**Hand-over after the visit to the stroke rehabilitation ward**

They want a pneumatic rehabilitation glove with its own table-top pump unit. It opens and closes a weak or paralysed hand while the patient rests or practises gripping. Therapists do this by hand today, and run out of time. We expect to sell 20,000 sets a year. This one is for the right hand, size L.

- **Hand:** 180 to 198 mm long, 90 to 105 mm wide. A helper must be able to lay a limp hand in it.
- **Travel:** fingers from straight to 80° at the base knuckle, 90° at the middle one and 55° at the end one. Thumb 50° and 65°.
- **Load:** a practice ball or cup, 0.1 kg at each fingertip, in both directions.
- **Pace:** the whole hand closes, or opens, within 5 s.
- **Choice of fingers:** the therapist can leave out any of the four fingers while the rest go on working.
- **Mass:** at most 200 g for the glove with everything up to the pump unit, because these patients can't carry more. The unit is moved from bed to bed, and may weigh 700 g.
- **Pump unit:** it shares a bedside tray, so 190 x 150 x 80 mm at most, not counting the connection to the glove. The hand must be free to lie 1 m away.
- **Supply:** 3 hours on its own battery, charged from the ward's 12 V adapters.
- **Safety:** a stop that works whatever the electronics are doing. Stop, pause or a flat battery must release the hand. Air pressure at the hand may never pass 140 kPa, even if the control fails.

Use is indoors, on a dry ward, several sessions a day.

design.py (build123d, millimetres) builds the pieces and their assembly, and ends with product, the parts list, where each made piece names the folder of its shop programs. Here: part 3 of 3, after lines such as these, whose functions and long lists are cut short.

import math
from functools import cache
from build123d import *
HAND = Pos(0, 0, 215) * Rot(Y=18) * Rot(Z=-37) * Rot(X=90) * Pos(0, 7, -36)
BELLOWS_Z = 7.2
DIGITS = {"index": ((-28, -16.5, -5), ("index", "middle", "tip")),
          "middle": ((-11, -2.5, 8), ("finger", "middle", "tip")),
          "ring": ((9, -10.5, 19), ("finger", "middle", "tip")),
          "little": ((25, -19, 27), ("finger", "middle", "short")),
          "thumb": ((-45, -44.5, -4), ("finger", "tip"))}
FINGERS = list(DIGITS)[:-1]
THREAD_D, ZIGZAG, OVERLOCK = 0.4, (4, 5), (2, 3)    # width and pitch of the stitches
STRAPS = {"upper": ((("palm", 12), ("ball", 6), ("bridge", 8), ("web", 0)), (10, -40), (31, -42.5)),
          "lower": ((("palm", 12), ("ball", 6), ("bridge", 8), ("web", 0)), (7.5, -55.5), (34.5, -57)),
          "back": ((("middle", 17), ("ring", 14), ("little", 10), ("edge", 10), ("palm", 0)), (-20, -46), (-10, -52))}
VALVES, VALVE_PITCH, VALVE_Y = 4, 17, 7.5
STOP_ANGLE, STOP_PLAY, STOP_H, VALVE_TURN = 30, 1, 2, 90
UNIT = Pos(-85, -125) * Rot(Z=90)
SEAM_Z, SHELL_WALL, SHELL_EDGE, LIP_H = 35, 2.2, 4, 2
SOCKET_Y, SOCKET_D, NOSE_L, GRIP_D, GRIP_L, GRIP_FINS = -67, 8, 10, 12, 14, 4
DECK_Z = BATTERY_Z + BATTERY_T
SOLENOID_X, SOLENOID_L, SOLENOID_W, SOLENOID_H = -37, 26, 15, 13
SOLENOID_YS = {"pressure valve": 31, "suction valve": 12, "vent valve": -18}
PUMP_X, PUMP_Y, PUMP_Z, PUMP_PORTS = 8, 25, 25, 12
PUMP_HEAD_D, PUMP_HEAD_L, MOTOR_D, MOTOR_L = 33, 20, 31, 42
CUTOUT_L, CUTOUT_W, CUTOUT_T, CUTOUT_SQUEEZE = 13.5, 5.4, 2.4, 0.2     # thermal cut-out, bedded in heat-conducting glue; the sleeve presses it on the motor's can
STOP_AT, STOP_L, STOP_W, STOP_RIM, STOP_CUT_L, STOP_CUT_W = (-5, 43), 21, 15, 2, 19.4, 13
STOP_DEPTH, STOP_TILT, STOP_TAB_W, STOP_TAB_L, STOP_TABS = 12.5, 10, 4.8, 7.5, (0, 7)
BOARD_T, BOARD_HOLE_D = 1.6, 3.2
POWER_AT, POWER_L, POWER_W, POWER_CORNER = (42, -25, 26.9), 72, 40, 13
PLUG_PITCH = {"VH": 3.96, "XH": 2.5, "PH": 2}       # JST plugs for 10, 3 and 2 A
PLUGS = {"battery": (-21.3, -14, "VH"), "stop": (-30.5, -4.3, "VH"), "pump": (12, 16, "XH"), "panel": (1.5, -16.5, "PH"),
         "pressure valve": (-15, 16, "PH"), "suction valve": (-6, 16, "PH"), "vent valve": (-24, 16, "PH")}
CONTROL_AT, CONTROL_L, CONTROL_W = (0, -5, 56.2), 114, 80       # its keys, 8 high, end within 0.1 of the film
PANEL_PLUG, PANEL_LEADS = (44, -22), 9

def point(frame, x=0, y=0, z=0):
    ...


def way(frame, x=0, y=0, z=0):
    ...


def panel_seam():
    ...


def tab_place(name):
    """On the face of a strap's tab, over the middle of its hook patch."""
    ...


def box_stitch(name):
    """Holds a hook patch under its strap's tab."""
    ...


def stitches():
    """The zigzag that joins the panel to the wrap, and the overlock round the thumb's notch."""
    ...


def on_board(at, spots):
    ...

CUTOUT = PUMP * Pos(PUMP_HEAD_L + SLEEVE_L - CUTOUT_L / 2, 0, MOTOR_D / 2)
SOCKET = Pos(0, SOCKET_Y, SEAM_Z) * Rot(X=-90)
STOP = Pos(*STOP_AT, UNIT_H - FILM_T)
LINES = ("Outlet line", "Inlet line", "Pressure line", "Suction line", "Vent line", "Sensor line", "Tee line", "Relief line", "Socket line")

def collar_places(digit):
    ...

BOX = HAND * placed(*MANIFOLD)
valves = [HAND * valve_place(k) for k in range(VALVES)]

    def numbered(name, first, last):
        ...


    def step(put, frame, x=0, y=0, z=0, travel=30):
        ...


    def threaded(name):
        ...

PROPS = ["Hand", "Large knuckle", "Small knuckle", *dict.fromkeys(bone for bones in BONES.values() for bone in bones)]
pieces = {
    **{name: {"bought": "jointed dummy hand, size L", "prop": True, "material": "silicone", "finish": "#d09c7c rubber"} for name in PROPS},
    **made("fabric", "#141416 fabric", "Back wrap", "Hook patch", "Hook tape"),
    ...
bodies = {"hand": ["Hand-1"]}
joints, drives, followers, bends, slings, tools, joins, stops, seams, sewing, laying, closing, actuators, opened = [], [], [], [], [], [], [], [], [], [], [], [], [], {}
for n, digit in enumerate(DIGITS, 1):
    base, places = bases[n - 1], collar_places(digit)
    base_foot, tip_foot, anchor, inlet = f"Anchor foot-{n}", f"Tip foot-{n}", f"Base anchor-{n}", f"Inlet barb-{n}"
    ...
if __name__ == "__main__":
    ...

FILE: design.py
    # ---- Hand valves, manifold and straps
    for k, digit in enumerate(FINGERS, 1):
        valve, plug, liner, barrel_ = f"{digit} valve", f"Valve plug-{k}", f"Valve liner-{k}", f"Valve body-{k}"
        bodies[valve] = [plug, f"Valve cap-{k}"]
        joints.append({"name": valve, "type": "hinge", "on": "hand", "moves": valve, "at": valves[k - 1].position, "axis": way(BOX, z=1), "range": [0, VALVE_TURN], "holds_by": [plug, liner]})
        stops += [{"joint": valve, "at": angle, "between": [plug, barrel_]} for angle in (0, VALVE_TURN)]
        joins += [[f"Valve cap-{k}", plug, "weld"], [liner, barrel_, "press"], [barrel_, "Distributor-1", "glue"], [f"{digit.capitalize()} tube-1", barrel_, "press"]]
    joins += [["Distributor lid-1", "Distributor-1", "weld"], ["Thumb tube-1", "Distributor-1", "press"], ["Hose-1", "Distributor-1", "press"],
              ["Manifold base-1", "Manifold pad-1", "glue"], ["Manifold pad-1", "Back wrap-1", "glue"], *[[f"{name}-1", "Back wrap-1", "sew"] for name in ("Hook tape", "Knuckle panel", "Manifold pad")],
              ["Anchor foot-2", "Knuckle panel-1", "sew"], ["Index tongue-1", "Back wrap-1", "sew"]]
    # Hook tape and hook patches catch in the wrap's loop face, and are peeled off by hand
    strapping = []
    for k, name in enumerate(STRAPS, 1):
        strap = f"{name.capitalize()} strap-1"
        joins += [[strap, "Back wrap-1", "sew"], [f"Hook patch-{k}", strap, "sew"]]
        strapping += [{"group": f"{name} strap", "steps": [{"put": [strap]}, step(f"Hook patch-{k}", HAND * tab_place(name), z=-1, travel=8)]},
                      step(f"@{name} strap", HAND, x=1 if name == "back" else -1, travel=60)]

    # ---- Pump unit. With the vent valve on, the pressure valve fills the glove and the suction valve empties it
    # Without power the vent valve opens the glove to the room, so pause, stop and a flat battery all let go of the hand
    RUNS = (("Pump-1", "Solenoid valve-1"), ("Pump-1", "Solenoid valve-2"), ("Solenoid valve-1", "Relief valve-1"), ("Solenoid valve-2", "Solenoid valve-3"),
            ("Solenoid valve-3", "Tee-1"), ("Tee-1", "Pressure sensor-1"), ("Tee-1", "Tee-2"), ("Relief valve-1", "Tee-2"), ("Tee-2", "Air socket-1"))
    bodies["stop rocker"] = ["Stop rocker-1"]
    joints.append({"name": "stop", "type": "hinge", "on": "hand", "moves": "stop rocker", "at": point(UNIT * STOP, z=STOP_RIM / 2), "axis": way(UNIT, y=-1),
                   "range": [0, 2 * STOP_TILT], "holds_by": ["Stop rocker-1", "Stop switch-1"]})
    joins += [["Stop switch-1", "Top shell-1", "snap"], ["Thermal cutout-1", "Pump sleeve-1", "glue"], ["Battery pad-1", "Bottom shell-1", "glue"]]
    joins += [[f"{name}-1", end, "press"] for name, run in zip(LINES, RUNS) for end in run]
    joins += [["Hose-1", "Hose plug-1", "press"], ["Hose plug-1", "Air socket-1", "snap"], ["Inlet filter-1", "Solenoid valve-2", "press"], ["Pump sleeve-1", "Pump-1", "press"],
              ["Pressure sensor-1", "Power board-1", "solder"], ["Key film-1", "Top shell-1", "glue"], *[[foot, "Bottom shell-1", "glue"] for foot in numbered("Rubber foot", 1, 4)]]

    def lead_wire(colour, d, *spots):
        return {"d": d, "finish": f"{colour} rubber", "through": [["hand", point(UNIT, *spot[:3]), *([way(UNIT, *spot[3])] if spot[3:] else [])] for spot in spots]}

    def plugged(name, pin):
        return POWER_AT[0] + PLUGS[name][0] + PLUG_PITCH[PLUGS[name][2]] * pin, POWER_AT[1] + PLUGS[name][1], POWER_AT[2] + BOARD_T, (0, 0, -1)

    def above(name, pin, z):
        return (*plugged(name, pin)[:2], z)

    def motor_tab(side):
        return PUMP_X + PUMP_HEAD_L + MOTOR_L + 2, PUMP_Y + 8 * side, PUMP_Z + 8.2, (0, 0, 1)

    def cutout_lead(side):
        return (*point(CUTOUT, CUTOUT_L / 2, 1.3 * side, CUTOUT_T / 2), (side, 0, 0))

    # Battery, 7.4 V, fused at 3 A: three leads (plus, thermistor, minus) to a 10 A plug on the power board; charged at 1 A from a 12 V adapter, fused at 2 A
    # Drive rail, 7.4 V, 1.5 A: from that fuse through the stop switch, by two 0.35 mm2 leads and a 10 A plug. The stop cuts it, whatever the controller does
    #   pump, 1.1 A, 2.5 A at start: MOSFET Q1 with its diode, a 3 A plug, two 0.35 mm2 leads; the thermal cut-out in the red one ends a stall
    #   pressure, suction and vent valves, 0.2 A each, two at a time: MOSFETs Q2, Q3 and Q5 with their diodes, two leads each
    # 5 V, regulator U2, 0.2 A: the pressure sensor on the power board, and by nine leads the controller, the digits and the keys
    # The controller gauges the drive rail, and so sees a stop. Its program is left out
    cables = [*[lead_wire(colour, 1.3, (-9 - 2 * pin, -28, DECK_Z, (0, 0, 1)), (-7 - 2 * pin, -29, 42 + pin), (7, -34, 50 + 1.5 * pin), above("battery", pin, 42), plugged("battery", pin))
                for pin, colour in ((-1, "red"), (0, "white"), (1, "black"))],
              *[lead_wire("red", 1.3, (x, y, z, (0, 0, -1)), (x, y + 1, 38), (x - 1, y + 7, 33), (x - 4, y + 12, 39), (x - 4, y + 5, 44), (x - 4, y - 12, 45), (x + 4, 0, 51),
                          (above("stop", pin, 0)[0], -22, 51), above("stop", pin, 43), plugged("stop", pin))
                for pin, tab in zip((-0.5, 0.5), STOP_TABS) for x, y, z in [point(STOP, tab, 0, -STOP_DEPTH - STOP_TAB_L)]],
              lead_wire("red", 1.3, motor_tab(-1), (70, 21, 40), cutout_lead(-1)),
              lead_wire("red", 1.3, cutout_lead(1), (69, 25, 44), (71, 16, 47), (62, -2, 47), above("pump", -0.5, 39), plugged("pump", -0.5)),
              lead_wire("black", 1.3, motor_tab(1), (73, 29, 45), (73, 16, 49), (64, -3, 48), above("pump", 0.5, 39), plugged("pump", 0.5)),
              *[lead_wire(colour, 1, (SOLENOID_X + 7, y + 4 * pin, SEAM_Z + SOLENOID_H / 2, (0, 0, 1)), (SOLENOID_X + 16, y + 4 * pin, 47), (10, y / 3 - 4 + 3 * pin, 46), above(name, pin, 39), plugged(name, pin))
                for name, y in SOLENOID_YS.items() for pin, colour in ((-0.5, "red"), (0.5, "black"))],
              *[lead_wire(colour, 1, (x, y, CONTROL_AT[2], (0, 0, -1)), (x, y + 4, 50), (x, y + 22, 50), (x, y + 28, 46.5), (x + 3, y + 22, 43), (x + 3, y - 9, 43), above("panel", pin, 38), plugged("panel", pin))
                for core, colour in enumerate(("red", "black", *["grey"] * (PANEL_LEADS - 2))) for pin in [core - (PANEL_LEADS - 1) / 2]
                for x, y in on_board(CONTROL_AT, [(PANEL_PLUG[0] + PLUG_PITCH["PH"] * pin, PANEL_PLUG[1])])]]

    def thread(colour, body, spots):
        return {"d": THREAD_D, "finish": f"{colour} fabric", "through": [[body, point(HAND, *spot)] for spot in spots]}

    panel_seam, notch_hem = stitches()
    seams += [("hand", spots) for spots in (notch_hem, *map(box_stitch, STRAPS))]
    threads = [thread("#141416", "hand", panel_seam), *[thread("#0a1a90", *seam) for seam in seams]]

    # Feet and strips are sewn on bare while the cloth lies open, and the pockets after them; bellows and collars come when all is sewn
    order = [{"put": ["Back wrap-1"]}, step("Hook tape-1", HAND, y=1, travel=60), step("Knuckle panel-1", HAND, y=1, z=1), step("Manifold pad-1", BOX, z=1), *strapping, *sewing, *laying, *closing, *actuators,
             {"group": "manifold", "steps": [{"put": ["Distributor-1"]}, step("Distributor lid-1", BOX, z=-1), step(numbered("Valve body", 1, VALVES), BOX, y=1),
                                             step("Manifold cover-1", BOX, z=1), step("Manifold base-1", BOX, z=-1), step(numbered("Manifold screw", 1, 2), BOX, z=-1),
                                             step(numbered("Valve liner", 1, VALVES), BOX, z=1), step(numbered("Valve plug", 1, VALVES), BOX, z=1), step(numbered("Valve cap", 1, VALVES), BOX, z=-1)]},
             step("@manifold", BOX, z=1), *[threaded(f"{digit.capitalize()} tube") for digit in DIGITS],
             step("Bottom shell-1", UNIT, z=1), step(numbered("Rubber foot", 1, 4), UNIT, z=-1), step("Battery pad-1", UNIT, z=1), step("Battery-1", UNIT, z=1, travel=50),
             step("Battery plate-1", UNIT, z=1), step(numbered("Case screw", 5, 6), UNIT, z=1),
             step(numbered("Solenoid valve", 1, 2), UNIT, z=1), step("Inlet filter-1", UNIT, y=-1, travel=8), step("Solenoid valve-3", UNIT, z=1),
             step("Solenoid plate-1", UNIT, z=1), step(numbered("Case screw", 9, 10), UNIT, z=1),
             {"group": "pump", "steps": [{"put": ["Pump-1"]}, step("Pump sleeve-1", UNIT, x=1, travel=50), step("Thermal cutout-1", UNIT, x=1)]},
             step("@pump", UNIT, z=1, travel=50), step("Pump clamp-1", UNIT, z=1), step(numbered("Case screw", 7, 8), UNIT, z=1),
             {"group": "power board", "steps": [{"put": ["Power board-1"]}, step("Pressure sensor-1", UNIT, z=1)]},
             step("@power board", UNIT, z=1), step(numbered("Board screw", 1, 4), UNIT, z=1),
             step("Air socket-1", UNIT, z=1), step(["Tee-1", "Tee-2", "Relief valve-1"], UNIT, z=1), *[threaded(name) for name in LINES],
             {"group": "top", "steps": [{"put": ["Top shell-1"]}, step("Key film-1", UNIT, z=1), step(["Stop switch-1", "Stop rocker-1"], UNIT, z=1),
                                        step("Control board-1", UNIT, z=-1), step(numbered("Board screw", 5, 8), UNIT, z=-1)]},
             step("@top", UNIT, z=1), step(numbered("Case screw", 1, 4), UNIT, z=-1, travel=60),
             {"group": "plug", "steps": [{"put": ["Hose plug-1"]}, step("O-ring-1", UNIT, y=1, travel=8)]}, step("@plug", UNIT, y=-1, travel=15), threaded("Hose"),
             step([copy for body in bodies.values() for copy in body if copy.rsplit("-", 1)[0] in PROPS], HAND, y=-1, z=-1, travel=100)]

    def pose(straight, *digits):
        return {joint: angle * straight for digit in digits or DIGITS for joint, angle in opened[digit].items()}

    def handles(angle):
        return {f"{digit} valve": angle for digit in FINGERS[1:]}

    mouth = point(UNIT * SOCKET, z=NOSE_L + 3)
    flows = [{"of": "air", "bar": 1.1, "in": mouth, "out": point(collar_places(digit)[-1], z=BELLOWS_Z), "bore": 1.5,
              **({"open": {f"{digit} valve": 0}, "shut": {f"{digit} valve": VALVE_TURN}} if digit in FINGERS else {})} for digit in DIGITS]

    product = {
        "name": "Pneumatic hand rehabilitation glove", "yearly": 20000,
        "pieces": pieces, "bodies": bodies, "joins": joins, "joints": joints, "stops": stops, "drives": drives, "followers": followers, "bends": bends, "slings": slings,
        "tools": tools, "cables": cables + threads, "order": order,
        "stands": False, "mounted": ["Hand-1"],     # the wearer holds the hand up, and the pump unit stands on its feet
        "spec": {"grams": 170 + 608, "volts": 7.4, "watts": 12, "run_hours": 3, "flows": flows},
        "show": [{"move": pose(True), "seconds": 1.1}, {"move": pose(False), "seconds": 1.1}, {"move": pose(True), "seconds": 1},
                 {"move": handles(VALVE_TURN), "seconds": 0.6}, {"move": pose(False, "index", "thumb"), "seconds": 1},
                 {"move": handles(0), "seconds": 0.5}, {"move": pose(False), "seconds": 0.8}, {"move": {"stop": 2 * STOP_TILT}, "seconds": 0.3}]}
